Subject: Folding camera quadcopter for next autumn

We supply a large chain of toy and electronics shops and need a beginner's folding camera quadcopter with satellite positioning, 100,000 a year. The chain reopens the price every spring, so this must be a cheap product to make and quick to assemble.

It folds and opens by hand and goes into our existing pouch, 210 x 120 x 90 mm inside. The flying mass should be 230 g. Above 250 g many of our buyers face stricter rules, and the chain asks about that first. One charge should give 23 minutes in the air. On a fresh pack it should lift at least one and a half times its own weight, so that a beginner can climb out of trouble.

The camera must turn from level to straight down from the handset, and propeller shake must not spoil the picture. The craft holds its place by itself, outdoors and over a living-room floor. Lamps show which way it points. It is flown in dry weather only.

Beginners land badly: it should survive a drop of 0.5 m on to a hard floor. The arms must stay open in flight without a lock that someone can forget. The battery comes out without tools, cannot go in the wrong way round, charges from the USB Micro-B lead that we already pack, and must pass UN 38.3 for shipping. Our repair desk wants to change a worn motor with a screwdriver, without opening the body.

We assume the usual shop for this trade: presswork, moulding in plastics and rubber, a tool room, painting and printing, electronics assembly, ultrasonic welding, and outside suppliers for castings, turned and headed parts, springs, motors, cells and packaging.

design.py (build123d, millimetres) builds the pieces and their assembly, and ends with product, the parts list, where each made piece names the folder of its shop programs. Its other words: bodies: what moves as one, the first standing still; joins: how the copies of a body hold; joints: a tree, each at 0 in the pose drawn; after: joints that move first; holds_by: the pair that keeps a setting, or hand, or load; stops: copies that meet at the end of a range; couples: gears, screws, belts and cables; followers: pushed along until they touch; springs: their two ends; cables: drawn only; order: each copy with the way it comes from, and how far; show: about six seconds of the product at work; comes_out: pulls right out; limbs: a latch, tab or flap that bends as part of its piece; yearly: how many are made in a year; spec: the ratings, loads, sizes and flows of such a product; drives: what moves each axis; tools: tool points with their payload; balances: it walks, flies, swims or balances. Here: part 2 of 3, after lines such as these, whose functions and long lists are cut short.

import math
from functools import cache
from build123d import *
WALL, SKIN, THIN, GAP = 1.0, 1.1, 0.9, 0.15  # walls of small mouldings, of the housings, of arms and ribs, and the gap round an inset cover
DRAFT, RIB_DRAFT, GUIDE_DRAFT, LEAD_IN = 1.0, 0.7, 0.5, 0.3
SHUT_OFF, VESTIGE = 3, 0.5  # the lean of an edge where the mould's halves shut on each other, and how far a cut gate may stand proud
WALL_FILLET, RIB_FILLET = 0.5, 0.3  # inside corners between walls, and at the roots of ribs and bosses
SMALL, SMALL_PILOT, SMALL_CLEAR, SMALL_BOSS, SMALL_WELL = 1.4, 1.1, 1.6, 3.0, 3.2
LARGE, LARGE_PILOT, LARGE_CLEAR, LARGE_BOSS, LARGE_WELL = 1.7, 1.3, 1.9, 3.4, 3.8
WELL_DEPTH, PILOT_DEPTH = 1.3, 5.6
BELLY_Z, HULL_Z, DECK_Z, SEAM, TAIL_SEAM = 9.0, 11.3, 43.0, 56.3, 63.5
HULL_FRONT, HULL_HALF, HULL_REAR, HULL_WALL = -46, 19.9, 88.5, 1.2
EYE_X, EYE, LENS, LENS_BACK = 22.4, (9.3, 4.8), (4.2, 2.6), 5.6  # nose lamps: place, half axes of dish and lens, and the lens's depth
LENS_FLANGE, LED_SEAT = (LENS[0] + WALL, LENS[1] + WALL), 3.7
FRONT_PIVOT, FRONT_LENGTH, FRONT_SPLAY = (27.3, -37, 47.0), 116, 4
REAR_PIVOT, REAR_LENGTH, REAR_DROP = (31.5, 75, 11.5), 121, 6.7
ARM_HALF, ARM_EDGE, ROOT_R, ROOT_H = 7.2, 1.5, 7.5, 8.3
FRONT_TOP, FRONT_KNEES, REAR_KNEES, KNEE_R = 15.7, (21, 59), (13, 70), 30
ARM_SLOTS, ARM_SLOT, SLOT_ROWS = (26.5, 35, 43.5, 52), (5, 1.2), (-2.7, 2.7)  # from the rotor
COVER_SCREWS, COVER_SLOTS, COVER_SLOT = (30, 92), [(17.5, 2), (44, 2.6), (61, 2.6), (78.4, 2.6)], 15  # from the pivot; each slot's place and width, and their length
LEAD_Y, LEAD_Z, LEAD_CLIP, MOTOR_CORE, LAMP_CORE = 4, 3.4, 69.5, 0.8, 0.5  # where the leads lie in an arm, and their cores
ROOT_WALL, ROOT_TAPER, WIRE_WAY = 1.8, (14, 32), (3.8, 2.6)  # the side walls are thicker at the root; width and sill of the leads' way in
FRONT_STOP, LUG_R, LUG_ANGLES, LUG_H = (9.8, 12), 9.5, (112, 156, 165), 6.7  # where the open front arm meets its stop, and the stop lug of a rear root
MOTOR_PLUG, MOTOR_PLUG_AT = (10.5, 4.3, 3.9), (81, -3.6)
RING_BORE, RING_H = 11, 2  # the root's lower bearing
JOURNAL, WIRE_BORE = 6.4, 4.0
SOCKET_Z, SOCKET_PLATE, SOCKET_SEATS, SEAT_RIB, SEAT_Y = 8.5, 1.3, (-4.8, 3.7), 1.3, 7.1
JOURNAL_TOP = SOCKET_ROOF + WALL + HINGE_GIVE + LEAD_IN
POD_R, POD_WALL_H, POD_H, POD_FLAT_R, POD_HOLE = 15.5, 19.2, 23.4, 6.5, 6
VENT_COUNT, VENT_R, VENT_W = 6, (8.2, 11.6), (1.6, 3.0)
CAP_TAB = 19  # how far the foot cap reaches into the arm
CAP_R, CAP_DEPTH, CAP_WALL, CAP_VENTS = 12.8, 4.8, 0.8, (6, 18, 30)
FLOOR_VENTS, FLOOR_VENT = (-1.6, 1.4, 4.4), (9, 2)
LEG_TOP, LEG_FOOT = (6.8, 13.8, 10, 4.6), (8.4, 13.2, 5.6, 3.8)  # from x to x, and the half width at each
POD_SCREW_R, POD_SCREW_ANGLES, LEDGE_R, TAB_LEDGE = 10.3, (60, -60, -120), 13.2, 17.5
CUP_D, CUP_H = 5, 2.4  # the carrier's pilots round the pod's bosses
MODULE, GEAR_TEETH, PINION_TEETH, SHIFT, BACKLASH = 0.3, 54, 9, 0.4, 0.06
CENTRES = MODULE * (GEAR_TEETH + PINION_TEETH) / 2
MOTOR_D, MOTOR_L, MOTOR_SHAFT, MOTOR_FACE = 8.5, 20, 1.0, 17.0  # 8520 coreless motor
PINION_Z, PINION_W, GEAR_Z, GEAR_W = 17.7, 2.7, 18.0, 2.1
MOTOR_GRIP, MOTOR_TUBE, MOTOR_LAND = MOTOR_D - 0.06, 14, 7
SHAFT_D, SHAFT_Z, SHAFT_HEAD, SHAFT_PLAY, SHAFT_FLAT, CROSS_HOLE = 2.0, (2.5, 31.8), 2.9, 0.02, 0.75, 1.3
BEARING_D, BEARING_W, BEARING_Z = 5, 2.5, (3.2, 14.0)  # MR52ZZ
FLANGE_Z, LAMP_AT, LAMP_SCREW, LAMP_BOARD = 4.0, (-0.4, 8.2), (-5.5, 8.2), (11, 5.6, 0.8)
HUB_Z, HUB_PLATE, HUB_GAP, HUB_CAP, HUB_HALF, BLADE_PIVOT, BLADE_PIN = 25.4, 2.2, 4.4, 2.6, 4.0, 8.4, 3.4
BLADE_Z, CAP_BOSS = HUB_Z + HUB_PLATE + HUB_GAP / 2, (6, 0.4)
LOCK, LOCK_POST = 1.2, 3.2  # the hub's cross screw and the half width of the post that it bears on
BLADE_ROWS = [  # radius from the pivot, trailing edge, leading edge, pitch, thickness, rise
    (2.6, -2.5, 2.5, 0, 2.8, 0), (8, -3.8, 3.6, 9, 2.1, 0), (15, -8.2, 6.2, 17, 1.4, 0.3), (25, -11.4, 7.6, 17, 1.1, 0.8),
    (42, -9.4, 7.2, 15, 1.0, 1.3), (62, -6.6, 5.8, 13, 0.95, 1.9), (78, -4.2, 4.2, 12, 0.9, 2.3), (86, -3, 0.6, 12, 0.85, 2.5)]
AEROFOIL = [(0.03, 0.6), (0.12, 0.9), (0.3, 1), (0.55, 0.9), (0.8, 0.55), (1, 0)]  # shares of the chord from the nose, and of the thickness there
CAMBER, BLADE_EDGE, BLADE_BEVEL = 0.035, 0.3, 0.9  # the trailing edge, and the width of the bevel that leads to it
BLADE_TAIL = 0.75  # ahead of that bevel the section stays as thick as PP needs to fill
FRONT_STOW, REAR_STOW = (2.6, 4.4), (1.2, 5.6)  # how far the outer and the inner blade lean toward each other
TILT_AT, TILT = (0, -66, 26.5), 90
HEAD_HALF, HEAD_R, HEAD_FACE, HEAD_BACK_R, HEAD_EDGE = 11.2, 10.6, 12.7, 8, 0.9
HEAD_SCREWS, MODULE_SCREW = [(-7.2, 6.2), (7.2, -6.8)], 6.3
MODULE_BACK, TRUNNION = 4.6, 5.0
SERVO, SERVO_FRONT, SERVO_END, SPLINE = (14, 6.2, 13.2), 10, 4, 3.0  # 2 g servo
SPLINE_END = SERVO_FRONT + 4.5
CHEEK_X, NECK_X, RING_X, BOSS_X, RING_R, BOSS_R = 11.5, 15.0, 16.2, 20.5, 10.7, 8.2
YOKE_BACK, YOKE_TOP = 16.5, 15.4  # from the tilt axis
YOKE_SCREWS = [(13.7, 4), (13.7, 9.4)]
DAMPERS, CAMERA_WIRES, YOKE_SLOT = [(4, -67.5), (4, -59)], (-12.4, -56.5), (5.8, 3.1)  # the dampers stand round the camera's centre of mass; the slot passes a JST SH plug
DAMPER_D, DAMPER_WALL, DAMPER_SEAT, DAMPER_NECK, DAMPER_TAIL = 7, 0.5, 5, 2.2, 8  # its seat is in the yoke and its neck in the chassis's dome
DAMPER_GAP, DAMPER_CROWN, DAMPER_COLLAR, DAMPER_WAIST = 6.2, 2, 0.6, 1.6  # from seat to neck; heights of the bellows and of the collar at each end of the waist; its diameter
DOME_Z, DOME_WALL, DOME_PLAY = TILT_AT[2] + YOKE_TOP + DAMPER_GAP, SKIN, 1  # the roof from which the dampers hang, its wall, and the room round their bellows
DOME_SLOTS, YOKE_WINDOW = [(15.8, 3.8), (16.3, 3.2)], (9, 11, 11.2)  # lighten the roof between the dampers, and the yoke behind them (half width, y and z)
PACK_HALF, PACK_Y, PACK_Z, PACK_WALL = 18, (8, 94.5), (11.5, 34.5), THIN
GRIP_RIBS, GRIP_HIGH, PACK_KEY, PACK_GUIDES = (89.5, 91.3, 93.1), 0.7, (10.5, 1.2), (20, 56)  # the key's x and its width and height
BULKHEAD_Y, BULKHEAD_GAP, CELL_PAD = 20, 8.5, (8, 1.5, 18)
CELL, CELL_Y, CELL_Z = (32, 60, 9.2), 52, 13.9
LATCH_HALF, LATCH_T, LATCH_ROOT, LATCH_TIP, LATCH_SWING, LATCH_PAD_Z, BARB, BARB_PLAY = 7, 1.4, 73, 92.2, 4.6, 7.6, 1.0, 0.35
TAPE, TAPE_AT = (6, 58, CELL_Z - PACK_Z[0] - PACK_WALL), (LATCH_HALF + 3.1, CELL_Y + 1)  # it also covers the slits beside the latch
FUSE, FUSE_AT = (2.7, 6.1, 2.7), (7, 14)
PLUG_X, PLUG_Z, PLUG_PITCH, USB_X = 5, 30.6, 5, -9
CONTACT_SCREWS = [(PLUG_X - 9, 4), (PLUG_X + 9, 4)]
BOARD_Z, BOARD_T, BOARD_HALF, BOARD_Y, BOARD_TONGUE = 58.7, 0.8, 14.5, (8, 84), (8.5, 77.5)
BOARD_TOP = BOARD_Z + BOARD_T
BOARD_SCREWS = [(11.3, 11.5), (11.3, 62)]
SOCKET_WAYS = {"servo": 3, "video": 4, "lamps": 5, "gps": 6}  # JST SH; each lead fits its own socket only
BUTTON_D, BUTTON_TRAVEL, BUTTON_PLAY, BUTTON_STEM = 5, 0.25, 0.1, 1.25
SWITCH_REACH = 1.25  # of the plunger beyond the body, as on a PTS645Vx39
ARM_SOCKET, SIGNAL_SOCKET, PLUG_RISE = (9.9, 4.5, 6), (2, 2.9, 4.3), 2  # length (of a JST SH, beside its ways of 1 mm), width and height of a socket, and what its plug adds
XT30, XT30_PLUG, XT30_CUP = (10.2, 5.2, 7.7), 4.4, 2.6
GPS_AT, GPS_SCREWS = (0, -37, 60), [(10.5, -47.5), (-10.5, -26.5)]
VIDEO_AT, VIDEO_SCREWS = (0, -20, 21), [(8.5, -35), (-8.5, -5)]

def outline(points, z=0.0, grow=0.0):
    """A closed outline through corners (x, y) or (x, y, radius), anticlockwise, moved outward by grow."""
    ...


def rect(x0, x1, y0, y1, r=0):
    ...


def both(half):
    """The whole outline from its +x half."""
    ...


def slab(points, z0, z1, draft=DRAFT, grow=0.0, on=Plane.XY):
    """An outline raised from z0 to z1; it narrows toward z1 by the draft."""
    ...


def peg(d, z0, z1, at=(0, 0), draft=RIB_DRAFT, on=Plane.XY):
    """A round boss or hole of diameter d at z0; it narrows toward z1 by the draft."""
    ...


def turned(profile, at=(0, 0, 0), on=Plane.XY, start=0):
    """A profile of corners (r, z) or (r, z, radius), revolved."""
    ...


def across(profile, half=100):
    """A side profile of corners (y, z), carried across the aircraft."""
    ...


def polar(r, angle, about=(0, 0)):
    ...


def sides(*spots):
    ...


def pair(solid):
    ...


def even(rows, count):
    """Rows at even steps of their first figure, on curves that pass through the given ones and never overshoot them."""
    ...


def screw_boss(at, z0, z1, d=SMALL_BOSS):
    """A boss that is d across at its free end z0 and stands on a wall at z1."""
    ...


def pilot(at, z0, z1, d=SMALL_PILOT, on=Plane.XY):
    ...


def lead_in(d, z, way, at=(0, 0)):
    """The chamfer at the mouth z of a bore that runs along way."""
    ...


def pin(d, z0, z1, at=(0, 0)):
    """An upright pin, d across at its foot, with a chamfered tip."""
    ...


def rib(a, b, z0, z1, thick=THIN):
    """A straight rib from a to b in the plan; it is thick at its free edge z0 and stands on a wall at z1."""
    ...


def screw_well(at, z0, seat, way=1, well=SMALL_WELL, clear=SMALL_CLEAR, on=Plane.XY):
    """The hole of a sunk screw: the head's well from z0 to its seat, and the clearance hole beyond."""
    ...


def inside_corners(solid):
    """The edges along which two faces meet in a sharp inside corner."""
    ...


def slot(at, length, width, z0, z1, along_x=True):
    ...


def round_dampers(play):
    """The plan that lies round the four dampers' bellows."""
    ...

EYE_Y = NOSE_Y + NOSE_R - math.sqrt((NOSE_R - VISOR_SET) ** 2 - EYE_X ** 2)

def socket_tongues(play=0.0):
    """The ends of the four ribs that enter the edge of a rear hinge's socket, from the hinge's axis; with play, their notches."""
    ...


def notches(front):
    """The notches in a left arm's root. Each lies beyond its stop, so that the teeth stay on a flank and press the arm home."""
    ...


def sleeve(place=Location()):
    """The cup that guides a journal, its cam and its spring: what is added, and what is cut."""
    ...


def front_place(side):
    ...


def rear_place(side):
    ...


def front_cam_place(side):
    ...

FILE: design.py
def make_hinge_socket():
    body, room = sleeve(Location((0, 0, 0), (0, 0, 90)))
    with BuildPart() as socket:
        add(slab(rect(-8.3, 5.95, -8.05, 8.05, 1), SOCKET_Z, SOCKET_Z + SOCKET_PLATE))
        add(body)
        add(room + socket_tongues(0.05), mode=Mode.SUBTRACT)
    return socket.part


# ---------------------------------------------------------------- arms: origin on the hinge axis under the root, x toward the pod
def arm_lines(front):
    """The length of an arm, its pod's lower rim, and its lower and upper line seen from the side."""
    if front:
        return FRONT_LENGTH, 0, [(-9, 0), (FRONT_LENGTH, 0)], [(-9, ROOT_H), (FRONT_KNEES[0], ROOT_H, KNEE_R), (FRONT_KNEES[1], FRONT_TOP, KNEE_R),
                                                               (FRONT_LENGTH, FRONT_TOP)]
    return REAR_LENGTH, -REAR_DROP, [(-9, 0), (REAR_KNEES[0], 0, KNEE_R), (REAR_KNEES[1], -REAR_DROP, KNEE_R),
                                     (REAR_LENGTH, -REAR_DROP)], [(-9, ROOT_H), (REAR_LENGTH, ROOT_H)]


def raised(line, by):
    return [(p[0], p[1] + by, *p[2:]) for p in line]


def height_at(line, x):
    a, b = next((a, b) for a, b in zip(line, line[1:]) if x <= b[0])
    return a[1] + (b[1] - a[1]) * (x - a[0]) / (b[0] - a[0])


def between(lower, upper, half=20):
    return slab(lower + upper[::-1], -half, half, 0, on=Plane.XZ)


def channel(front, wall, x0):
    """The beam of an arm with its rounded upper edges; with wall, the room inside."""
    length, _, lower, upper = arm_lines(front)
    beam = between(raised(lower, -2 * bool(wall)), raised(upper, -wall)) & slab(rect(x0, length - 2, wall - ARM_HALF, ARM_HALF - wall), -10, 20,
                                                                                grow=10 * math.tan(math.radians(DRAFT)))
    edges = [e for e in beam.edges() if abs(e.center().Y) > 4 and e.bounding_box().size.X > 1 and abs(e.center().Z - height_at(upper, e.center().X)
                                                                                                      + wall) < 0.5]
    return beam.solid().fillet(max(ARM_EDGE - wall, 0.5), edges)


def drum(wall=0.0):
    lean, low = POD_WALL_H * math.tan(math.radians(DRAFT)), -2 * bool(wall)
    profile = [(0, low), (POD_R - wall, low), (POD_R - lean - wall, POD_WALL_H - wall / 2, 1.4 - wall), (11, POD_H - 1.3 - wall * 1.05, 9),
               (POD_FLAT_R, POD_H - wall, 6), (0, POD_H - wall)]
    return turned(profile, start=180)


def arm_room(front, share=1.0):
    """The room inside an arm, or inside that share of its walls."""
    length, pod_z, _, _ = arm_lines(front)
    return [channel(front, THIN * share, RING_BORE / 2 + ROOT_WALL * share), drum(THIN * share).translate((length, 0, pod_z)),
            peg(RING_BORE + 2 * WALL * (1 - share), -0.5, ROOT_H - 1 - WALL * share)]


POD_SCREWS = [polar(POD_SCREW_R, angle) for angle in POD_SCREW_ANGLES]
WELL_TOP, LEG_STUB = WELL_DEPTH + WALL, FLANGE_Z - 0.1


def stop_lug():
    """The lug on the left rear root; it meets a rib of the belly when the arm is open."""
    back, corner, face = LUG_ANGLES
    return slab([polar(ROOT_R - 0.5, back), polar(LUG_R, corner), polar(LUG_R, face), polar(ROOT_R - 0.5, face), polar(ROOT_R - 0.5, (back + face) / 2)], 0,
                LUG_H, RIB_DRAFT)


def wire_way():
    """The leads' window into the root. It is cored from above, so that the ring stays closed under it."""
    width, sill = WIRE_WAY
    return slab(rect(RING_BORE / 2 - 0.5, RING_BORE / 2 + ROOT_WALL + 0.3, -width / 2, width / 2, 0.3), sill, ROOT_H + 0.4, -SHUT_OFF)


@cache
def arm_shell(front, side=1):
    length, pod_z, lower, upper = arm_lines(front)
    pod = (length, 0, pod_z)
    vent = [(VENT_R[0], -VENT_W[0] / 2, 0.3), (VENT_R[1], -VENT_W[1] / 2, 0.3), (VENT_R[1], VENT_W[1] / 2, 0.3), (VENT_R[0], VENT_W[0] / 2, 0.3)]
    with BuildPart() as arm:
        add(channel(front, 0, -8.5))
        add(peg(2 * ROOT_R, 0, 12).fuse(slab(rect(0, 200, -20, 20), -20, 30, 0)), mode=Mode.INTERSECT)
        add(drum().translate(pod))
        add(pin(JOURNAL, ROOT_H, JOURNAL_TOP))
        add(arm_room(front), mode=Mode.SUBTRACT)
        # thick walls at the root, bosses and ribs
        (x0, x1), inside = ROOT_TAPER, ARM_HALF - ROOT_WALL
        wall = slab([(6.4, inside), (x0, inside), (x1, ARM_HALF - THIN + 0.1), (x1, ARM_HALF), (6.4, ARM_HALF)], -3, 12, -DRAFT, -0.05)
        wall = wall & between(lower, upper) & channel(front, WALL / 2, 6)
        add([wall, wall.mirror(Plane.XZ)])
        lug = stop_lug() if side > 0 else stop_lug().mirror(Plane.XZ)
        add(slab(rect(FRONT_STOP[0] + 0.2, FRONT_STOP[1] - 0.2, -6, 6), WALL, ROOT_H - WALL / 2, -RIB_DRAFT) if front else lug)
        add([screw_boss((x, 0), height_at(lower, x) + WELL_TOP, 20) & channel(front, WALL / 2, 8) for x in COVER_SCREWS])
        add(slab(rect(47.55, 48.45, -ARM_HALF, ARM_HALF), height_at(upper, 48) - 2.5, 20, -RIB_DRAFT) & channel(front, WALL / 2, 8))
        for angle, at in zip(POD_SCREW_ANGLES, POD_SCREWS):
            ledge = rib(polar(LEDGE_R, angle), polar(POD_R, angle), WALL, POD_H)
            add((screw_boss(at, FLANGE_Z + WALL, POD_H).fuse(ledge, rib(at, polar(LEDGE_R + 0.5, angle), MOTOR_TUBE, POD_H)) & drum(WALL / 2)).translate(pod))
        # ledges on which the leg or the foot cap bears, so that a landing passes the drive by
        add((rib((LEDGE_R - 0.2, 0), (POD_R, 0), LEG_STUB if front else WALL, POD_H) & drum(WALL / 2)).translate(pod))
        add([rib((length - TAB_LEDGE, s * 5.3), (length - TAB_LEDGE, s * ARM_HALF), pod_z + WALL, 20) & channel(front, WALL / 2, 8) for s in (1, -1)])
        holes = [pilot((x, 0), (z := height_at(lower, x) + WELL_TOP), z + 5) for x in COVER_SCREWS]
        holes += [pilot(at, FLANGE_Z + WALL, FLANGE_Z + WALL + 6).translate(pod) for at in POD_SCREWS]
        holes += [peg(WIRE_BORE + 0.2, 2, JOURNAL_TOP + 1), wire_way(), slab(rect(9, 13, -WIRE_WAY[0] / 2, WIRE_WAY[0] / 2), -1, WIRE_WAY[1] + 1.1)]
        holes += notches(front) if side > 0 else [n.mirror(Plane.XZ) for n in notches(front)]
        add(holes, mode=Mode.SUBTRACT)
        openings = [slab(vent, POD_WALL_H, POD_H + 1, 0).rotate(Axis.Z, (k + 0.5) * 360 / VENT_COUNT).translate(pod) for k in range(VENT_COUNT)]
        openings += [slot((length - x, y), *ARM_SLOT, (z := height_at(upper, length - x)) - 1.4, z + 1) for x in ARM_SLOTS for y in SLOT_ROWS]
        add([*openings, peg(POD_HOLE, POD_H - 2, POD_H + 1, draft=0).translate(pod)], mode=Mode.SUBTRACT)
    return arm.part


def make_front_arm():
    return arm_shell(True)


def make_left_rear_arm():
    return arm_shell(False)


def make_right_rear_arm():
    """Its stop lug and notches are those of the left arm, mirrored; its pod takes the same drive."""
    return arm_shell(False, -1)


COVER_HALF, COVER_START, FLOOR_R = ARM_HALF - THIN - GAP, RING_BORE / 2 + ROOT_WALL + GAP, POD_R - THIN - GAP - 0.03
REAR_COVER_END = REAR_LENGTH - CAP_TAB - 2 * VESTIGE  # its gate and the foot cap's face each other across this gap


def cover_strip(front, end):
    """The strip that closes an arm from below, with the wells of its screws."""
    _, _, lower, _ = arm_lines(front)
    narrow = ARM_HALF - ROOT_WALL - GAP
    edge = [(end, COVER_HALF, 0.6), (ROOT_TAPER[1] - 1, COVER_HALF), (ROOT_TAPER[0], narrow), (COVER_START, narrow, 0.6)]
    strip = between(lower, raised(lower, WALL)) & slab(edge + [(p[0], -p[1], *p[2:]) for p in edge[::-1]], -12, 5, 0)
    wells = [peg(SMALL_WELL + 2, height_at(lower, x) + WELL_TOP, -12, (x, 0), -DRAFT) & between(raised(lower, WALL / 2), raised(lower, 8))
             for x in COVER_SCREWS]
    slots = [slot((x, k * (wide + SKIN)), COVER_SLOT, wide, -12, 3) for x, wide in COVER_SLOTS for k in (-1, 0, 1)]  # let out the motor's air
    z = height_at(lower, LEAD_CLIP)
    clip = slab(rect(LEAD_CLIP - 0.6, LEAD_CLIP + 0.6, 0.1 - COVER_HALF, COVER_HALF - 0.1), z + WALL / 2, z + LEAD_Z + 1)  # grips both leads
    slots += [slab(rect(LEAD_CLIP - 1, LEAD_CLIP + 1, y - d, y + d), z + LEAD_Z - d / 2, z + 6, 0) for y, d in ((-LEAD_Y, MOTOR_CORE), (LEAD_Y, LAMP_CORE))]
    return [strip, clip, *wells], slots + [h for x in COVER_SCREWS for h in screw_well((x, 0), height_at(lower, x) - 1, height_at(lower, x) + WELL_DEPTH)]


def leg_plan(x0, x1, inner, outer):
    return [(x0, -inner, 1.5), (x1, -outer, 2.2), (x1, outer, 2.2), (x0, inner, 1.5)]


def leg(wall):
    """The leg, and its stub that runs on into the pod, where the wall and a ledge brace it; with wall, the room inside."""
    top, taper = leg_plan(*LEG_TOP), -GUIDE_DRAFT if wall else GUIDE_DRAFT
    shank = Solid.make_loft([outline(top, 0.5, -wall), outline(leg_plan(*LEG_FOOT), wall - FRONT_PIVOT[2], -wall)], ruled=True)
    return shank.fuse(slab(top, 0.5, LEG_STUB + wall, taper, -wall))


def motor_sump(wall):
    # the hollow for a motor's tail and its leads
    r = MOTOR_D / 2 + 0.3 + WALL
    return slab(rect(-CENTRES - r - 2, -CENTRES + r, -r, r, r - 0.2), wall - CAP_DEPTH, 0.5 + 3 * wall, -DRAFT, -wall)


def make_front_arm_cover():
    pod = (FRONT_LENGTH, 0, 0)
    strip, holes = cover_strip(True, FRONT_LENGTH)
    with BuildPart() as cover:
        add(strip)
        add([s.translate(pod) for s in (peg(2 * FLOOR_R, 0, WALL, draft=0), leg(0), motor_sump(0))])
        add([(peg(SMALL_WELL + 2, 0.5, WELL_TOP, at) & peg(2 * FLOOR_R - 0.1, 0, 4, draft=0)).translate(pod) for at in POD_SCREWS])
        holes += [h.translate(pod) for at in POD_SCREWS for h in screw_well(at, -1, WELL_DEPTH, well=SMALL_BOSS)]
        holes += [slot((FRONT_LENGTH + x, 0), *FLOOR_VENT, -1, 2, False) for x in FLOOR_VENTS]
        holes += [slab(rect(FLOOR_R - VESTIGE, POD_R, -6, 6), -1, 2, 0).translate(pod)]  # a flat that sinks the gate
        add(holes + [s.translate(pod) for s in (leg(WALL), motor_sump(WALL), pilot(LAMP_AT, -1, 2, 4))], mode=Mode.SUBTRACT)
    return cover.part


def make_rear_arm_cover():
    strip, holes = cover_strip(False, REAR_COVER_END)
    with BuildPart() as cover:
        add(strip)
        add(holes, mode=Mode.SUBTRACT)
    return cover.part


def cap_bowl(wall):
    bowl = turned([(0, wall - CAP_DEPTH), (CAP_R - 0.5 - wall, wall - CAP_DEPTH, 1.8 - wall), (CAP_R - wall, 0.5 + 3 * wall), (0, 0.5 + 3 * wall)], start=180)
    return bowl.fuse(motor_sump(wall))


def cap_vents():
    vent = slab(rect(9, CAP_R + 1, -0.5, 0.5), -CAP_DEPTH - 1, CAP_WALL - CAP_DEPTH, 0)
    return [vent.rotate(Axis.Z, s * angle) for s in (1, -1) for angle in CAP_VENTS]


def make_foot_cap():
    with BuildPart() as cap:
        add([peg(2 * FLOOR_R, 0, WALL, draft=0), slab(rect(-CAP_TAB, 0, -COVER_HALF, COVER_HALF, 0.6), 0, WALL, 0)])
        add(cap_bowl(0))
        add(cap_bowl(CAP_WALL), mode=Mode.SUBTRACT)
        add([peg(SMALL_WELL + 2, WELL_TOP, -CAP_DEPTH, at, -DRAFT) & cap_bowl(WALL / 2).fuse(peg(2 * FLOOR_R - 0.1, 0.5, 4, draft=0)) for at in POD_SCREWS])
        add([h for at in POD_SCREWS for h in screw_well(at, -CAP_DEPTH - 1, WELL_DEPTH, well=SMALL_BOSS)] + cap_vents(), mode=Mode.SUBTRACT)
    return cap.part


def make_arm_lens():
    with BuildPart() as lens:
        add(turned([(0, -0.6), (1.95, -0.6, 0.5), (1.95, WALL), (2.7, WALL), (2.7, WALL + 1), (0, WALL + 1)]))
    return lens.part


# ---------------------------------------------------------------- rotor drive, with the origin on the rotor axis at the pod's lower rim
def make_motor_carrier():
    motor, z0, z1 = (-CENTRES, 0), FLANGE_Z, FLANGE_Z + WALL
    top, seat, edge, cup = BEARING_Z[1] + BEARING_W, BEARING_D - 0.05, POD_SCREWS[0][1] + 1.8, z1 + CUP_H
    gusset = [(2.6, z0), (POD_SCREW_R - 1.8, z0), (POD_SCREW_R - 1.8, cup), (2.6, top - 7)]
    with BuildPart() as carrier:
        add(slab(rect(-7.6, LEG_TOP[0] - 0.1, -edge, edge, 1.9), z0, z1, 0))
        add([peg(MOTOR_D + 1.9, z0, MOTOR_TUBE, motor), peg(BEARING_D + 1.9, z0, top), peg(BEARING_D + 1.9, z0, BEARING_Z[0]),
             screw_boss(LAMP_SCREW, z1 + 2.5, z0)])
        add(slab(rect(-6.6, -2.9, -0.8, 0.8), z0, MOTOR_FACE + 0.7, RIB_DRAFT))  # its tip stops the motor
        # each of the three screws has a half cup that pilots on the pod's boss, and a gusset from there to the bearings' tower
        for angle, at in zip(POD_SCREW_ANGLES, POD_SCREWS):
            add([peg(SMALL_BOSS + 0.4, z0, WELL_TOP, at), peg(CUP_D, z0, cup, at)])
            add((rib((2.6, 0), (POD_SCREW_R, 0), top - 7, z0) & slab(gusset, -2, 2, 0, on=Plane.XZ)).rotate(Axis.Z, angle))
        add(rib(motor, POD_SCREWS[2], cup - 0.4, z0))
        holes = [pilot(motor, 0, MOTOR_FACE, MOTOR_GRIP), peg(MOTOR_GRIP + 0.01, MOTOR_TUBE - MOTOR_LAND, 0, motor, -RIB_DRAFT)]
        holes += [pilot((0, 0), 0, BEARING_Z[0] + BEARING_W, seat), pilot((0, 0), BEARING_Z[1], 20, seat), peg(BEARING_D - 0.8, BEARING_Z[1] + 0.1, 5)]
        holes += [h for at in POD_SCREWS for h in (pilot(at, 0, 8, SMALL_CLEAR), screw_boss(at, z1, cup + 1, SMALL_BOSS + 0.1), lead_in(SMALL_BOSS + 0.1, cup, -1, at))]
        holes += [slab(rect(POD_SCREW_R + 0.4, POD_R, -3, 3), z1, cup + 1, -DRAFT).rotate(Axis.Z, angle) for angle in POD_SCREW_ANGLES]
        holes += [pilot(LAMP_SCREW, 0, 12), slab(rect(-2.4, 2, 5, 9.8, 1), 0, 8, 0)]  # the window lies behind the lamp
        holes += [slab([(BEARING_D - 0.6, -1.2, 0.8), (POD_R, -wide), (POD_R, wide), (BEARING_D - 0.6, 1.2, 0.8)], 0, z1 + 0.1, 0).rotate(Axis.Z, angle)
                  for angle, wide in ((0, 12), (-90, 3))]  # lighten the flange between the gussets
        holes += [lead_in(MOTOR_D, z0, 1, motor), lead_in(seat, BEARING_Z[0], 1), lead_in(seat, top, -1)]
        add(holes, mode=Mode.SUBTRACT)
    return carrier.part


def teeth(count, shift, phase):
    """The outline of an involute wheel, 20 degrees pressure angle, with a tooth at phase."""
    pitch, angle = MODULE * count / 2, math.radians(20)
    base, tip, root = pitch * math.cos(angle), pitch + MODULE * (0.9 + shift), pitch - MODULE * (1.25 - shift)
    involute = lambda r: math.tan(a := math.acos(min(base / r, 1))) - a
    thick = MODULE * (math.pi / 2 + 2 * shift * math.tan(angle)) - BACKLASH / 2
    half = lambda r: math.degrees(thick / (2 * pitch) + involute(pitch) - involute(r))
    radii, edges = (root, (root + 2 * tip) / 3, tip), []
    for k in range(count):
        at = phase + k * 360 / count
        up, down = [polar(r, at - half(r)) for r in radii], [polar(r, at + half(r)) for r in radii[::-1]]
        edges += [Edge.make_three_point_arc(*up), Edge.make_line(up[-1], down[0]), Edge.make_three_point_arc(*down),
                  Edge.make_line(down[-1], polar(root, at + 360 / count - half(root)))]
    return Face(Wire(edges))


def make_pinion():
    with BuildPart() as pinion:
        extrude(teeth(PINION_TEETH, SHIFT, 0), PINION_W, dir=(0, 0, 1))
        Hole((MOTOR_SHAFT - 0.05) / 2)
    return pinion.part


def shaft_bore(z0, z1, play):
    """A bore for the rotor shaft, with the flat that drives it."""
    return pilot((0, 0), z0, z1, SHAFT_D + play) - slab(rect(SHAFT_FLAT + play / 2, 2, -2, 2), z0 - 1, z1 + 1, 0)


def make_main_gear():
    rim, low = MODULE * GEAR_TEETH / 2 - 1.4, BEARING_Z[1] + BEARING_W - GEAR_Z
    with BuildPart() as gear:
        extrude(teeth(GEAR_TEETH, -SHIFT, 180 / GEAR_TEETH), GEAR_W, dir=(0, 0, 1))
        Hole(rim)
        with BuildSketch():
            with PolarLocations(rim / 2 + 0.2, 6):
                Rectangle(rim, 0.9)
        extrude(amount=GEAR_W)
        add(turned([(0, low), (1.45, low), (1.45, low + 0.3), (2, low + 0.6), (2, GEAR_W + 1.8), (0, GEAR_W + 1.8)]))
        add(shaft_bore(low - 1, GEAR_W + 3, -0.06), mode=Mode.SUBTRACT)
    return gear.part


def shaft_profile(d):
    """A headed pin of diameter d; the head takes the rotor's thrust under the lower bearing."""
    (z0, z1), r = SHAFT_Z, d / 2
    return [(0, z0), (SHAFT_HEAD / 2 - 0.2, z0), (SHAFT_HEAD / 2, z0 + 0.2), (SHAFT_HEAD / 2, BEARING_Z[0]), (r, BEARING_Z[0]), (r, z1 - 0.3), (r - 0.3, z1),
            (0, z1)]


def make_rotor_shaft():
    with BuildPart() as shaft:
        add(turned(shaft_profile(SHAFT_D - SHAFT_PLAY), start=90))  # it slides through the bearings, and retaining compound fixes it
        add(slab(rect(SHAFT_FLAT, 2, -2, 2), BEARING_Z[1] + BEARING_W, SHAFT_Z[1] + 1, 0), mode=Mode.SUBTRACT)
        add(peg(CROSS_HOLE, -3, 3, (0, BLADE_Z), 0, Plane.YZ), mode=Mode.SUBTRACT)
    return shaft.part


# ---------------------------------------------------------------- propeller
def make_hub():
    top, reach = HUB_Z + HUB_PLATE, BLADE_PIVOT + HUB_HALF
    pins = [(0, s * BLADE_PIVOT) for s in (1, -1)]
    with BuildPart() as hub:
        add(slab(rect(-HUB_HALF, HUB_HALF, -reach, reach, HUB_HALF - 0.1), top, HUB_Z))
        add(slab(rect(-LOCK_POST, LOCK_POST, -2.4, 2.4, 0.8), top, top + HUB_GAP, RIB_DRAFT))
        add([peg(BLADE_PIN, top, top + HUB_GAP, at) for at in pins] + [peg(4.6, HUB_Z, POD_H - 1.2)])
        add([pilot(at, HUB_Z - 1, top + HUB_GAP) for at in pins] + [shaft_bore(20, 35, -0.06), lead_in(SHAFT_D, POD_H - 1.2, 1), lock_hole()], mode=Mode.SUBTRACT)
        add(hub_pockets(), mode=Mode.SUBTRACT)
    return hub.part


def hub_pockets():
    # core the hub's plate from below, round each blade's pin
    pocket = slab(rect(-2.9, 2.9, 3.4, BLADE_PIVOT + 2.9, 2.4), HUB_Z - 0.1, HUB_Z + 1.3) - peg(BLADE_PIN, HUB_Z + 2, HUB_Z - 1, (0, BLADE_PIVOT))
    return [pocket, pocket.mirror(Plane.XZ)]


def lock_hole(reach=5):
    return peg(0.8 * LOCK + 0.04, -reach, reach, (0, BLADE_Z), 0, Plane.YZ)


def make_hub_cap():
    reach, top = BLADE_PIVOT + HUB_HALF, HUB_CAP - CAP_BOSS[1]
    with BuildPart() as cap:
        add(slab(rect(-HUB_HALF, HUB_HALF, -reach, reach, HUB_HALF - 0.1), 0, top))
        fillet(cap.edges().group_by(Axis.Z)[-1], 0.8)
        add([peg(CAP_BOSS[0], top, HUB_CAP, (0, s * BLADE_PIVOT), 20) for s in (1, -1)])
        add([h for s in (1, -1) for h in screw_well((0, s * BLADE_PIVOT), HUB_CAP + 1, HUB_CAP - WELL_DEPTH, -1)], mode=Mode.SUBTRACT)
        add(slab(rect(-2.8, 2.8, -5.6, 5.6, 1), -0.1, top - WALL), mode=Mode.SUBTRACT)  # cored
    return cap.part


def blade_sections(hand):
    """Trailing edge, middle and leading edge on the blade's mean surface, and its thickness there."""
    for x, trail, lead, pitch, thick, rise in even(BLADE_ROWS, 16):
        slope, mid = math.tan(math.radians(pitch)), (trail + lead) / 2
        bow = CAMBER * (lead - trail) * min(pitch / 12, 1)
        yield [Vector(x, hand * y, rise + y * slope + lift) for y, lift in ((trail, 0), (mid, bow), (lead, 0))], thick


def blade(hand):
    """hand is 1 for a blade that turns anticlockwise seen from above."""
    wires = []
    for (a, m, b), thick in blade_sections(hand):
        tail, end = max(BLADE_TAIL, thick - 1.3), 1 - BLADE_BEVEL / (a - b).length  # the tail thickens toward the root
        stations = [(s * end, share * thick + (1 - share) * tail * s) for s, share in AEROFOIL] + [(1, tail - BLADE_TAIL + BLADE_EDGE)]
        mean = lambda s: b + (a - b) * s + (m - (a + b) / 2) * 4 * s * (1 - s)
        upper, lower = ([b, *(mean(s) + Vector(0, 0, up * t / 2) for s, t in stations)] for up in (1, -1))
        steps = [0, *(math.sqrt(s) for s, _ in AEROFOIL)]
        faces = [Edge.make_spline(side[:-1], parameters=steps) for side in (upper, lower)]
        wires.append(Wire([faces[0], *Wire.make_polygon([*upper[-2:], *lower[:-3:-1]], close=False).edges(), faces[1]]))
    eye = HUB_GAP / 2 - 0.1
    with BuildPart() as part:
        add(Solid.make_loft(wires))
        add(turned([(0, -eye), (HUB_HALF - 0.1, -eye, 0.4), (HUB_HALF - 0.1, eye, 0.4), (0, eye)], start=180))
        Hole(BLADE_PIN / 2 + 0.1)
    return part.part


def make_blade_a():
    return blade(1)


def make_blade_b():
    with BuildPart() as part:
        add(blade(1).mirror(Plane.XZ))
    return part.part


# ---------------------------------------------------------------- camera: origin on the tilt axis
def head_half(front, wall=0.0):
    """One half of the camera's housing; with wall, the room inside."""
    r, start = HEAD_R, -1.0 * bool(wall)
    if front:
        side = [(2, -r), (2, r), (-10.6, r - 0.2), (-HEAD_FACE, 7.3), (-HEAD_FACE, -8.7), (-9.6, 0.2 - r)]
    else:
        side = [(-2, r), (-2, -r), (r, 0.2 - r, HEAD_BACK_R), (r, r - 0.2, HEAD_BACK_R)]
    way = 1 if front else -1
    half = slab(side, -15, 15, 0, -wall, Plane.YZ) & slab(rect(-HEAD_HALF, HEAD_HALF, -12, 12), way * start, way * 14, grow=-wall, on=Plane.XZ)
    if wall:
        return half
    return half.solid().fillet(HEAD_EDGE, [e for e in half.edges() if abs(e.center().X) > HEAD_HALF - 1 and abs(e.center().Y) > 0.5])


def pivot_holes():
    return [peg(TRUNNION + 0.2, -8, -14, draft=0, on=Plane.YZ), peg(SPLINE + 1, 8, 14, draft=0, on=Plane.YZ)]


def servo_room():
    """What the servo takes out of its cradle's ribs; the side wall stops its output end."""
    long, thick, high = SERVO
    return slab(rect(SERVO_FRONT - long, SERVO_FRONT - 1, -SERVO_END, high - SERVO_END), -thick / 2, thick / 2, 0, 0.03, Plane.XZ)


def make_camera_front():
    on, seat = Plane.XZ, MODULE_BACK + 1
    with BuildPart() as front:
        add(head_half(True))
        add(head_half(True, SKIN) - slab(rect(-12, 12, -12, 12), HEAD_FACE - SKIN - 0.15, 15, 0, on=on), mode=Mode.SUBTRACT)
        fillet(inside_corners(front.part), WALL_FILLET)
        inside = [peg(SMALL_BOSS, 0, 14, at, -RIB_DRAFT, on) for at in HEAD_SCREWS] + [peg(SMALL_BOSS, seat, 14, (s * MODULE_SCREW, 0), -RIB_DRAFT, on)
                                                                                       for s in (1, -1)]
        inside += [slab(rect(x - 0.5, x + 0.5, 5.2, HEAD_R), SERVO[1] / 2 + 0.03, 14, -RIB_DRAFT, on=on) for x in (-2, 6)]  # bear on the servo
        add([s & head_half(True, WALL / 2) for s in inside])
        add(peg(12.6, HEAD_FACE - 2.4, HEAD_FACE - 0.5, on=on, draft=-DRAFT))
        fillet(inside_corners(front.part), RIB_FILLET)
        add(slab(rect(-8.8, 8.8, -7.4, 6.2, 1), HEAD_FACE - 0.15, HEAD_FACE + 1, -30, on=on), mode=Mode.SUBTRACT)  # the sunk field in the bezel
        add(turned([(0, 5), (3.85, 5), (3.85, HEAD_FACE - 1.3), (4.8, HEAD_FACE - 1.3), (5.7, HEAD_FACE + 0.1), (0, HEAD_FACE + 0.1)], on=on),
            mode=Mode.SUBTRACT)
        add([pilot(at, 0, 6, on=on) for at in HEAD_SCREWS] + [pilot((s * MODULE_SCREW, 0), seat, seat + 5.5, on=on) for s in (1, -1)] + pivot_holes(),
            mode=Mode.SUBTRACT)
    return front.part


def make_camera_back():
    on, r = Plane.XZ, SMALL_WELL / 2 + WALL
    with BuildPart() as rear:
        add(head_half(False))
        add(head_half(False, SKIN), mode=Mode.SUBTRACT)
        fillet(inside_corners(rear.part), WALL_FILLET)
        inside = [slab(rect(x - math.copysign(r, x), 2 * x, z - math.copysign(r, z), 2.4 * z, r), 0, -12, -RIB_DRAFT, on=on) for x, z in HEAD_SCREWS]  # bosses in two corners
        inside += [slab(rect(x - 0.55, x + 0.55, -SERVO_END - 1.2, HEAD_R, 0.3), -0.3, -12, -RIB_DRAFT, on=on) for x in (-1.8, 2.2)]  # cradle of the servo
        inside += [slab(rect(SERVO_FRONT - SERVO[0] - 1.6, SERVO_FRONT - 2, 1.6, 2.7, 0.3), -0.3, -12, -RIB_DRAFT, on=on)]
        add([s & head_half(False, WALL / 2) for s in inside])
        fillet(inside_corners(rear.part), RIB_FILLET)
        add(servo_room(), mode=Mode.SUBTRACT)
        add([h for at in HEAD_SCREWS for h in screw_well(at, -12, -SKIN, on=on)] + pivot_holes(), mode=Mode.SUBTRACT)
    return rear.part

def cheek(wall=0.0):
    """The stepped cheek on the +x side of the camera; with wall, the room inside."""
    on, x0 = Plane.YZ, CHEEK_X - 1.0 * bool(wall)
    steps = [(0, x0), (RING_R - wall, x0), (RING_R - 0.1 - wall, RING_X - wall, 1.3 - wall), (BOSS_R - wall, RING_X - wall),
             (BOSS_R - 0.1 - wall, BOSS_X - 1.2 - wall / 2), (BOSS_R - 1.4 - wall / 2, BOSS_X - wall), (0, BOSS_X - wall)]
    neck = [(0, -7), (YOKE_BACK, -0.5, 2.5), (YOKE_BACK, YOKE_TOP, 1.2), (1, YOKE_TOP, 1.2)]
    return turned(steps, on=on).fuse(slab(neck, x0, NECK_X - wall, grow=-wall, on=on))


def yoke_holes():
    """The holes that a slide forms in the yoke's plate: the dampers', the wires' and the window at its back."""
    z0, z1, y = YOKE_TOP - WALL - 0.4, YOKE_TOP + 3, TILT_AT[1]
    r, mouth = DAMPER_SEAT / 2, YOKE_TOP - LEAD_IN
    seat = [(0, z0), (r, z0), (r, mouth), (r + 2 * LEAD_IN, mouth + 2 * LEAD_IN), (r + 2 * LEAD_IN, z1), (0, z1)]
    half, front, sill = YOKE_WINDOW
    window = slab(rect(-half, half, front, YOKE_BACK + 2, 1), sill, z1, -SHUT_OFF)
    return [turned(seat, (x, v - y, 0)) for x, v in sides(*DAMPERS)] + [slot((CAMERA_WIRES[0], CAMERA_WIRES[1] - y), *YOKE_SLOT, z0, z1, False), window]


def make_camera_yoke():
    on, inner = Plane.YZ, -BOSS_X + WALL / 2
    with BuildPart() as yoke:
        add(cheek().mirror(Plane.YZ))
        add(cheek(SKIN).mirror(Plane.YZ), mode=Mode.SUBTRACT)
        # plate, back wall, bosses and hollow trunnion
        plate = [(1, YOKE_TOP - WALL), (YOKE_BACK - WALL, YOKE_TOP - WALL), (YOKE_BACK - WALL, 2), (YOKE_BACK, 2), (YOKE_BACK, YOKE_TOP, 1.2),
                 (1, YOKE_TOP)]
        add([slab(plate, CHEEK_X, -CHEEK_X, -0.5, -0.05, on),
             slab(plate, -CHEEK_X, -NECK_X, -DRAFT, 0.16, on) & cheek(WALL / 2).mirror(Plane.YZ) & slab(rect(0, 20, 0, 20), -CHEEK_X, -NECK_X, 0, on=on)])
        tongue = slab(round_dampers(LEAD_IN), YOKE_TOP - 2 * WALL, YOKE_TOP + WALL).translate((0, -TILT_AT[1], 0))  # carries the front dampers
        add(tongue & slab(rect(-HEAD_R, HEAD_R, YOKE_TOP - WALL, YOKE_TOP), CHEEK_X, -CHEEK_X, -GUIDE_DRAFT, -0.05, on))
        add([peg(SMALL_BOSS - 0.2, NECK_X - SKIN, -NECK_X + 0.5, at, -RIB_DRAFT, on) for at in YOKE_SCREWS])
        add([slab(rect(y, YOKE_BACK - 0.7, z - SKIN / 2, z + SKIN / 2), CHEEK_X - 0.3, -NECK_X + 0.5, -RIB_DRAFT, on=on) for y, z in YOKE_SCREWS])
        add(peg(TRUNNION, -HEAD_HALF + 2, inner, draft=-RIB_DRAFT, on=on) - peg(3.1, -8, -BOSS_X + SKIN, on=on) - slab(rect(0, 4, -1.35, 1.35), -8,
                                                                                                                       -BOSS_X + SKIN, on=on))
        add([pilot(at, NECK_X - SKIN, NECK_X - 7, on=on) for at in YOKE_SCREWS] + yoke_holes(), mode=Mode.SUBTRACT)
    return yoke.part


def spline(x0, x1, grow=0.0):
    """The servo's output: round with a flat."""
    return peg(SPLINE + grow, x0, x1, draft=0, on=Plane.YZ) - slab(rect(-3, 3, SPLINE / 2 - 0.4 + grow / 2, 3), CHEEK_X - 0.2, 20, 0, on=Plane.YZ)


def make_yoke_cheek():
    on = Plane.YZ
    with BuildPart() as part:
        add(cheek())
        add(cheek(SKIN), mode=Mode.SUBTRACT)
        add(peg(SPLINE + 2.2, CHEEK_X, BOSS_X - WALL / 2, draft=-RIB_DRAFT, on=on))  # socket of the servo's output
        add([spline(CHEEK_X - 0.1, SPLINE_END, 0.1), *screw_well((0, 0), BOSS_X + 1, SPLINE_END + SKIN, -1, on=on),
             *(pilot(at, NECK_X - 2, NECK_X + 1, SMALL_CLEAR, on) for at in YOKE_SCREWS)], mode=Mode.SUBTRACT)
    return part.part


def damper_room(depth=3):
    """The hollow of a damper; its mouth stretches by half to come off the core."""
    t = DAMPER_WALL
    r, mouth = DAMPER_D / 2 - t, DAMPER_SEAT / 2 - t
    return turned([(0, -depth), (mouth, -depth), (mouth, t), (r, t, 0.2), (r, DAMPER_CROWN - t, 0.4), (0, DAMPER_CROWN - t)])


def make_damper():
    """Silicone of 30 Shore A. The hollow bellows gives along the axis and the waist across it, so the camera bounces and rocks well under the rotors' speed.
    Its open end is pinched into the yoke, and its head is pulled through the dome's roof by the tail."""
    r, lip, seat, neck, waist = DAMPER_D / 2, DAMPER_WALL, DAMPER_SEAT / 2, DAMPER_NECK / 2, DAMPER_WAIST / 2
    low, head, z0, z1 = -WALL - 0.1, DAMPER_GAP + DOME_WALL, DAMPER_CROWN + DAMPER_COLLAR, DAMPER_GAP - DAMPER_COLLAR
    with BuildPart() as damper:
        add(turned([(0, low - 0.9), (seat - 0.1, low - 0.9), (seat + lip, low - 0.3), (seat + lip, low), (seat, low), (seat, 0), (r, 0, 0.6), (r, DAMPER_CROWN, 0.9),
                    (neck + lip, DAMPER_CROWN), (neck + lip, z0), (waist, z0, WALL_FILLET), (waist, z1, WALL_FILLET), (neck + lip, z1),
                    (neck + lip, DAMPER_GAP), (neck, DAMPER_GAP), (neck, head), (neck + lip, head), (neck + lip, head + 0.3),
                    (0.7, head + 2), (0.6, head + DAMPER_TAIL), (0, head + DAMPER_TAIL)]))
        add(damper_room(), mode=Mode.SUBTRACT)
    return damper.part


# ---------------------------------------------------------------- battery
PACK_PLAN = rect(-PACK_HALF, PACK_HALF, *PACK_Y, 2)
LID_Z = PACK_Z[1] - PACK_WALL


def pack_room(wall=PACK_WALL):
    return slab(PACK_PLAN, LID_Z + 0.2, PACK_Z[0] + wall, RIB_DRAFT, -wall)


def pack_notches():
    return [slab(rect(x - half, x + half, PACK_Y[0] - 2, PACK_Y[0] + 2), PLUG_Z - 3.1, LID_Z + 1, -SHUT_OFF) for x, half in ((PLUG_X, 6.2), (USB_X, 4))]


def make_battery_case():
    z, floor, face = PACK_Z[0], PACK_Z[0] + PACK_WALL, HULL_REAR - WALL - BARB_PLAY
    pad = rect(1 - LATCH_HALF, LATCH_HALF - 1, HULL_REAR + 0.3, LATCH_TIP - 0.05, 1.2)
    with BuildPart() as case:
        add(slab(PACK_PLAN, LID_Z, z, RIB_DRAFT))
        add(pack_room(), mode=Mode.SUBTRACT)
        fillet(inside_corners(case.part), WALL_FILLET)
        # the bulkhead parts the cells from the charging board and takes the push of its plugs; the ribs bear the board and brace the bulkhead
        add(pair(slab(rect(BULKHEAD_GAP, PACK_HALF - 0.7, BULKHEAD_Y - 0.45, BULKHEAD_Y + 0.45), LID_Z - 1.3, floor - 0.4, -GUIDE_DRAFT)))
        add([r for y0, y1 in ((PACK_Y[0] + 0.7, PACK_Y[0] + 3), (BULKHEAD_Y - 4, BULKHEAD_Y)) for r in pair(rib((12, y0), (12, y1), PLUG_Z - 4, floor - 0.4))])
        fillet(inside_corners(case.part), RIB_FILLET)
        grips = [slab(rect(PACK_HALF - 1, PACK_HALF + GRIP_HIGH, y - 0.55, y + 0.55, 0.4), LID_Z, z + 4, GUIDE_DRAFT) - pack_room(PACK_WALL / 2) for y in GRIP_RIBS]
        add([grip for one in grips for grip in pair(one)])
        add(pack_notches(), mode=Mode.SUBTRACT)
        # the latch: a thickened tongue of the floor, its barb, and a hollow finger pad behind the belly; 4 N frees it
        add(slab(rect(-LATCH_HALF, LATCH_HALF, LATCH_ROOT - 6, LATCH_TIP), floor - 0.1, z + LATCH_T, 0))
        add(slab(rect(-LATCH_HALF - 1, LATCH_HALF + 1, LATCH_ROOT, LATCH_TIP + 1), z - 1, floor + 1, 0)
            - slab(rect(-LATCH_HALF, LATCH_HALF, LATCH_ROOT - 1, LATCH_TIP), z - 2, floor + 2, 0), mode=Mode.SUBTRACT)
        add(across([(face - 3.4, z + 0.2), (face - 0.5, z - BARB), (face, z - BARB), (face, z + 0.2)], LATCH_HALF - 1))
        add(slab(pad, z + 0.2, LATCH_PAD_Z))
        add(slab(pad, z + LATCH_T + 0.1, LATCH_PAD_Z + WALL, grow=-PACK_WALL), mode=Mode.SUBTRACT)
    return case.part


def make_battery_lid():
    (x, key), inside = PACK_KEY, PACK_HALF - PACK_WALL - 0.1
    stop = PACK_Z[0] + LATCH_T + (LATCH_TIP - LATCH_ROOT) * math.tan(math.radians(LATCH_SWING))
    with BuildPart() as lid:
        add(slab(PACK_PLAN, LID_Z, PACK_Z[1]))
        add([slab(rect(s * inside, s * (inside - 1.2), y, y + 5), LID_Z, LID_Z - 1) for s in (1, -1) for y in (24, 86)])  # tongues that locate it while the cement sets
        add(slab(rect(USB_X - 3.85, USB_X + 3.85, PACK_Y[0] + 0.05, PACK_Y[0] + 1.3), LID_Z, PLUG_Z + 0.2))
        add(pair(rib((14.2, PACK_Y[0] + 4), (14.2, BULKHEAD_Y - 4), PLUG_Z - 2.97, LID_Z)))  # hold the charging board down
        add(rib((0, LATCH_TIP - 2), (0, LATCH_TIP + 0.4), stop, LID_Z))  # stops the latch short of the cell
        add(slab(rect(x - key / 2, x + key / 2, PACK_Y[0] + 0.5, PACK_Y[0] + 10), PACK_Z[1], PACK_Z[1] + key))  # the key: the mouth refuses the pack any other way round
    return lid.part


# ---------------------------------------------------------------- boards
BOARD_PLAN = both([(BOARD_HALF, BOARD_Y[0], 1.5), (BOARD_HALF, BOARD_TONGUE[1], 1.5), (BOARD_TONGUE[0], BOARD_TONGUE[1], 1), (BOARD_TONGUE[0], BOARD_Y[1], 1)])
LAMP_PLAN = rect(LAMP_SCREW[0] - LAMP_AT[0] - 2.6, LAMP_BOARD[0] + LAMP_SCREW[0] - LAMP_AT[0] - 2.6, -LAMP_BOARD[1] / 2, LAMP_BOARD[1] / 2, 1)
LAMP_HOLE = (LAMP_SCREW[0] - LAMP_AT[0], 0)


def make_flight_board():
    with BuildPart() as board:
        extrude(Face(outline(BOARD_PLAN)), BOARD_T, dir=(0, 0, 1))
        with Locations(*sides(*BOARD_SCREWS)):
            Hole(SMALL_CLEAR / 2)
    return board.part


def make_lamp_board():
    with BuildPart() as board:
        extrude(Face(outline(LAMP_PLAN)), LAMP_BOARD[2], dir=(0, 0, 1))
        with Locations(LAMP_HOLE):
            Hole(SMALL_CLEAR / 2)
    return board.part


def block(x0, x1, y0, y1, z0, z1, r=0):
    return slab(rect(x0, x1, y0, y1, r), z0, z1, 0)


def tapping_screw(d, length):
    head, high = round(1.9 * d, 1) / 2, 0.83 * d
    with BuildPart() as screw:
        add(turned([(0, -length), (0.09 * d, -length), (d / 2, 0.8 * d - length), (d / 2, 0), (head, 0), (head, high, 0.4 * d), (0, high)]))
        with Locations((0, 0, high)):
            for turn in (0, 90):
                Box(0.9 * d, 0.22 * d, 0.9 * d, rotation=(0, 0, turn), mode=Mode.SUBTRACT)
    return screw.part


def make_motor_can():
    with BuildPart() as can:
        add(turned([(0.53, 1.5 - MOTOR_L), (0, 1.5 - MOTOR_L), (0, 0.4 - MOTOR_L), (MOTOR_D / 2 - 0.5, 0.4 - MOTOR_L), (MOTOR_D / 2 - 0.5, -MOTOR_L),
                    (MOTOR_D / 2, -MOTOR_L), (MOTOR_D / 2, 0, 0.4), (1.5, 0), (1.5, 0.5), (0.53, 0.5)]))
    return can.part


def make_motor_shaft():
    with BuildPart() as shaft:
        add(peg(MOTOR_SHAFT, 3 - MOTOR_L, PINION_Z + PINION_W - MOTOR_FACE, draft=0))
    return shaft.part


def ring(bore, outside, width):
    with BuildPart() as part:
        Cylinder(outside / 2, width, align=(Align.CENTER, Align.CENTER, Align.MIN))
        Hole(bore / 2)
    return part.part


def make_bearing_inner():
    return ring(SHAFT_D, 3.0, BEARING_W)


def make_bearing_outer():
    return ring(3.1, BEARING_D, BEARING_W)


def make_led():
    with BuildPart() as led:
        add(turned([(0, 0), (1.9, 0), (1.9, 1), (1.5, 1), (1.5, 5.16, 1.45), (0, 5.16)]))
        add([block(x - 0.25, x + 0.25, -0.25, 0.25, -4, 0) for x in (-1.25, 1.25)])
    return led.part


def make_lamp_led():
    """The lamp of a pod, size 0805; white in front and red at the rear."""
    with BuildPart() as led:
        Box(2, 1.25, 0.8, align=(Align.CENTER, Align.CENTER, Align.MIN))
    return led.part


def make_camera_module():
    """Origin on the back of its board; it looks along +z."""
    with BuildPart() as module:
        add([block(-8.2, 8.2, -3.9, 3.9, 0, 1, 1), block(-3.9, 3.9, -3.9, 3.9, 1, 3, 0.6)])
        add(turned([(0, 3), (3.75, 3), (3.75, 6.9), (3.3, 6.9), (3.3, 6.6), (2, 7.0, 6), (0, 7.1)]))
        add([pilot(at, -1, 2, SMALL_CLEAR) for at in sides((MODULE_SCREW, 0))], mode=Mode.SUBTRACT)
    return module.part


def make_servo_case():
    long, thick, high = SERVO
    with BuildPart() as case:
        add(slab(rect(-thick / 2, thick / 2, -SERVO_END, high - SERVO_END, 0.6), SERVO_FRONT - long, SERVO_FRONT, 0, on=Plane.YZ))
        add(peg(SPLINE + 0.06, SERVO_FRONT - 4, SERVO_FRONT, draft=0, on=Plane.YZ), mode=Mode.SUBTRACT)
    return case.part


def make_servo_output():
    with BuildPart() as output:
        add(spline(SERVO_FRONT - 3.9, SPLINE_END))
        add(pilot((0, 0), SPLINE_END, SPLINE_END - 4, on=Plane.YZ), mode=Mode.SUBTRACT)
    return output.part


def make_gps_module():
    with BuildPart() as gps:
        add([block(-12.5, 12.5, -12.5, 12.5, 0, 0.8, 1.5), slab([(-7.5, -9), (7.5, -9), (9, -7.5), (9, 7.5), (7.5, 9), (-7.5, 9), (-9, 7.5), (-9, -7.5)], 0.8,
                                                                2.8, 0), peg(2, 2.8, 3.3, (0, 1.5), 0), block(0, 8, 9.4, 12.5, 0.8, 3.6)])
        add([pilot((x - GPS_AT[0], y - GPS_AT[1]), -1, 2, SMALL_CLEAR) for x, y in GPS_SCREWS], mode=Mode.SUBTRACT)
    return gps.part


def make_video_module():
    with BuildPart() as video:
        add([block(-11, 11, -17.5, 17.5, 0, 1, 1.5), block(-8, 8, -9, 7, 1, 3.2), block(-7, 1, -16.5, -12.5, 1, 4), block(0, 8, 12, 16, 1, 4)])
        add([pilot((x - VIDEO_AT[0], y - VIDEO_AT[1]), -1, 2, SMALL_CLEAR) for x, y in VIDEO_SCREWS], mode=Mode.SUBTRACT)
    return video.part


def make_cell():
    with BuildPart() as cell:
        Box(*CELL, align=(Align.CENTER, Align.CENTER, Align.MIN))
        fillet(cell.edges().filter_by(Axis.Y), 2.5)
    return cell.part


def make_cell_tape():
    with BuildPart() as tape:
        Box(*TAPE, align=(Align.CENTER, Align.CENTER, Align.MAX))
    return tape.part


def make_cell_pad():
    with BuildPart() as pad:
        Box(*CELL_PAD, align=(Align.CENTER, Align.MAX, Align.MIN))
    return pad.part


def make_pack_fuse():
    with BuildPart() as fuse:
        Box(*FUSE, align=(Align.CENTER, Align.CENTER, Align.MAX))
    return fuse.part


def make_charging_module():
    y, z = PACK_Y[0], PLUG_Z - 3
    with BuildPart() as module:
        add([block(-15.5, 15.5, y + 1.05, BULKHEAD_Y - 0.55, z - 1, z), block(PLUG_X - 6, PLUG_X + 6, y + 0.1, y + 7.5, z, LID_Z - 0.05),
             block(USB_X - 3.75, USB_X + 3.75, y + 0.1, y + 5.5, z, z + 2.6), block(-12, -6, y + 7, y + 11, z, z + 1.6)])
        for x in (PLUG_X - PLUG_PITCH / 2, PLUG_X + PLUG_PITCH / 2):  # the slots of the blades, with flared mouths
            add(slab([(x - 1, y), (x + 1, y), (x + 0.45, y + 0.9), (x + 0.45, y + 6), (x - 0.45, y + 6), (x - 0.45, y + 0.9)], PLUG_Z - 2.2, PLUG_Z + 2.2, 0),
                mode=Mode.SUBTRACT)
        add(block(USB_X - 3.45, USB_X + 3.45, y, y + 4, z + 0.35, z + 2.25), mode=Mode.SUBTRACT)  # USB Micro-B mouth, 6.9 x 1.9
    return module.part


def make_battery_plug():
    y = PACK_Y[0]
    with BuildPart() as plug:
        add([block(PLUG_X - 6, PLUG_X + 6, 1, y - 0.3, PLUG_Z - 3, PLUG_Z + 3), block(PLUG_X - 11, PLUG_X + 11, 2, 6, PLUG_Z + 1.8, PLUG_Z + 3, 1.5)])
        for x in (PLUG_X - PLUG_PITCH / 2, PLUG_X + PLUG_PITCH / 2):  # the blades, with bevelled tips
            add(slab([(x - 0.4, y - 1), (x + 0.4, y - 1), (x + 0.4, y + 4.2), (x + 0.15, y + 5), (x - 0.15, y + 5), (x - 0.4, y + 4.2)], PLUG_Z - 1.8, PLUG_Z + 1.8, 0))
        add([pilot(at, PLUG_Z, PLUG_Z + 4, LARGE_CLEAR) for at in CONTACT_SCREWS], mode=Mode.SUBTRACT)
    return plug.part


def socket_with_plug(length, width, high):
    with BuildPart() as socket:
        add([block(-width / 2, width / 2, -length / 2, length / 2, 0, high),
             block(0.5 - width / 2, width / 2 - 0.8, 0.5 - length / 2, length / 2 - 0.5, high, high + PLUG_RISE)])
        add(block(width / 2 - 0.5, width, -length / 5, length / 5, 1.5, high + 1), mode=Mode.SUBTRACT)  # keyway
    return socket.part


def signal_socket(name):
    ends, width, high = SIGNAL_SOCKET
    return socket_with_plug(SOCKET_WAYS[name] + ends, width, high)


def make_power_socket():
    (length, width, high), top = XT30, XT30[2] + XT30_PLUG
    plan = [(-length / 2, -width / 2, 0.3), (length / 2, -width / 2, 2.2), (length / 2, width / 2, 2.2), (-length / 2, width / 2, 0.3)]  # keyed by its round end
    with BuildPart() as socket:
        add([slab(plan, 0, high, 0), slab(plan, high, top, 0, -0.2)])
        add([peg(2.4, top, top + XT30_CUP, at, 0) for at in sides((PLUG_PITCH / 2, 0))])
    return socket.part


def make_motor_plug():
    length, width, high = MOTOR_PLUG
    with BuildPart() as plug:
        add([block(-length / 2, 2, -width / 2, width / 2, 0, high), block(2, length / 2, 0.3 - width / 2, width / 2 - 0.3, 0.4, high - 0.3)])
    return plug.part


def make_switch_body():
    with BuildPart() as body:
        add(block(-3.7, 3.7, -3.6, 0, 0, 7.1))
        add(peg(3.6, -1, 1.5, (0, TAIL_SEAM - BOARD_TOP), 0, Plane.XZ), mode=Mode.SUBTRACT)
    return body.part


def make_switch_plunger():
    with BuildPart() as plunger:
        add(peg(3.5, -SWITCH_REACH, 1.5 - BUTTON_TRAVEL, (0, TAIL_SEAM - BOARD_TOP), 0, Plane.XZ))
    return plunger.part


# ---------------------------------------------------------------- places
# The arms are numbered front right, front left, rear right, rear left. HANDS is 1 where the arm opens, and its rotor turns, anticlockwise.
NAMES, SIDES, HANDS = ("front right", "front left", "rear right", "rear left"), (-1, 1, -1, 1), (1, -1, -1, 1)
ARMS = [front_place(-1), front_place(1), rear_place(-1), rear_place(1)]
PODS = [arm * Pos(arm_lines(k < 2)[0], 0, arm_lines(k < 2)[1]) for k, arm in enumerate(ARMS)]
CAMS = [front_cam_place(-1), front_cam_place(1), *ARMS[2:]]
STOW = [FRONT_STOW, FRONT_STOW, REAR_STOW, REAR_STOW]
DOWN = Rot(180, 0, 0)  # a screw that is driven from below
HEAD, FORWARD, AFT = Pos(*TILT_AT), Rot(90, 0, 0), Rot(-90, 0, 0)
EYES = [Pos(EYE_X, EYE_Y, SEAM), Pos(-EYE_X, EYE_Y, SEAM) * Rot(0, 180, 0)]
LED_AT = LENS_BACK - LED_SEAT + 5.3
SWITCH_AT = Pos(0, BOARD_Y[1], BOARD_TOP)


def blade_place(k, inner):
    side = HANDS[k] * (-1 if inner else 1)
    return PODS[k] * Pos(0, side * BLADE_PIVOT, BLADE_Z) * Rot(0, 0, 180 + side * STOW[k][inner])


def spot(place, *point):
    return [round(v, 2) for v in (place * Pos(*point)).position]


def way(place, *direction):
    return [round(b - a, 3) for a, b in zip(place.position, (place * Pos(*direction)).position)]


def lead(d, colours, *runs, spread=(0.1, 0.2, 1)):
    """Cores of diameter d, one of each colour, that lie side by side through runs of (body, points)."""
    carriers, points = zip(*((body, Vector(*p)) for body, run in runs for p in run))
    legs = [(b - a).normalized() for a, b in zip(points, points[1:])]
    headings, beside = [(a + b).normalized() for a, b in zip(legs[:1] + legs, legs + legs[-1:])], [Vector(spread)]
    for heading in headings:
        beside.append((beside[-1] - heading * beside[-1].dot(heading)).normalized())
    colours = colours.split()
    return [{"d": d, "finish": f"{colour} plastic",
             "through": [[body, [round(v, 2) for v in p + n * d * (k - (len(colours) - 1) / 2)], [round(v, 3) for v in heading]]
                         for body, p, n, heading in zip(carriers, points, beside[1:], headings)]} for k, colour in enumerate(colours)]


MOTOR_COLOURS = {1: "red blue", -1: "white black"}  # red and blue mark a motor that turns clockwise, and so its rotor anticlockwise


def motor_lead(k):
    """A motor's own leads, which end in its plug under the arm's cover."""
    tail, z = -CENTRES - MOTOR_D / 2, arm_lines(k < 2)[1] + LEAD_Z
    pod = [(tail, 0, -2.2), (tail - 1.1, -0.2, -0.4), (tail - 2.2, -1.1, 2.4), (tail - 6, -3.4, 4.4)]  # they come round the rim from the rear cap
    run = [(x, -LEAD_Y, z) for x in (COVER_SCREWS[1], MOTOR_PLUG_AT[0] + MOTOR_PLUG[0] / 2)]
    return lead(MOTOR_CORE, MOTOR_COLOURS[HANDS[k]], (f"{NAMES[k]} arm", [spot(PODS[k], *p) for p in pod] + [spot(ARMS[k], *p) for p in run]), spread=(1, 0, 0))
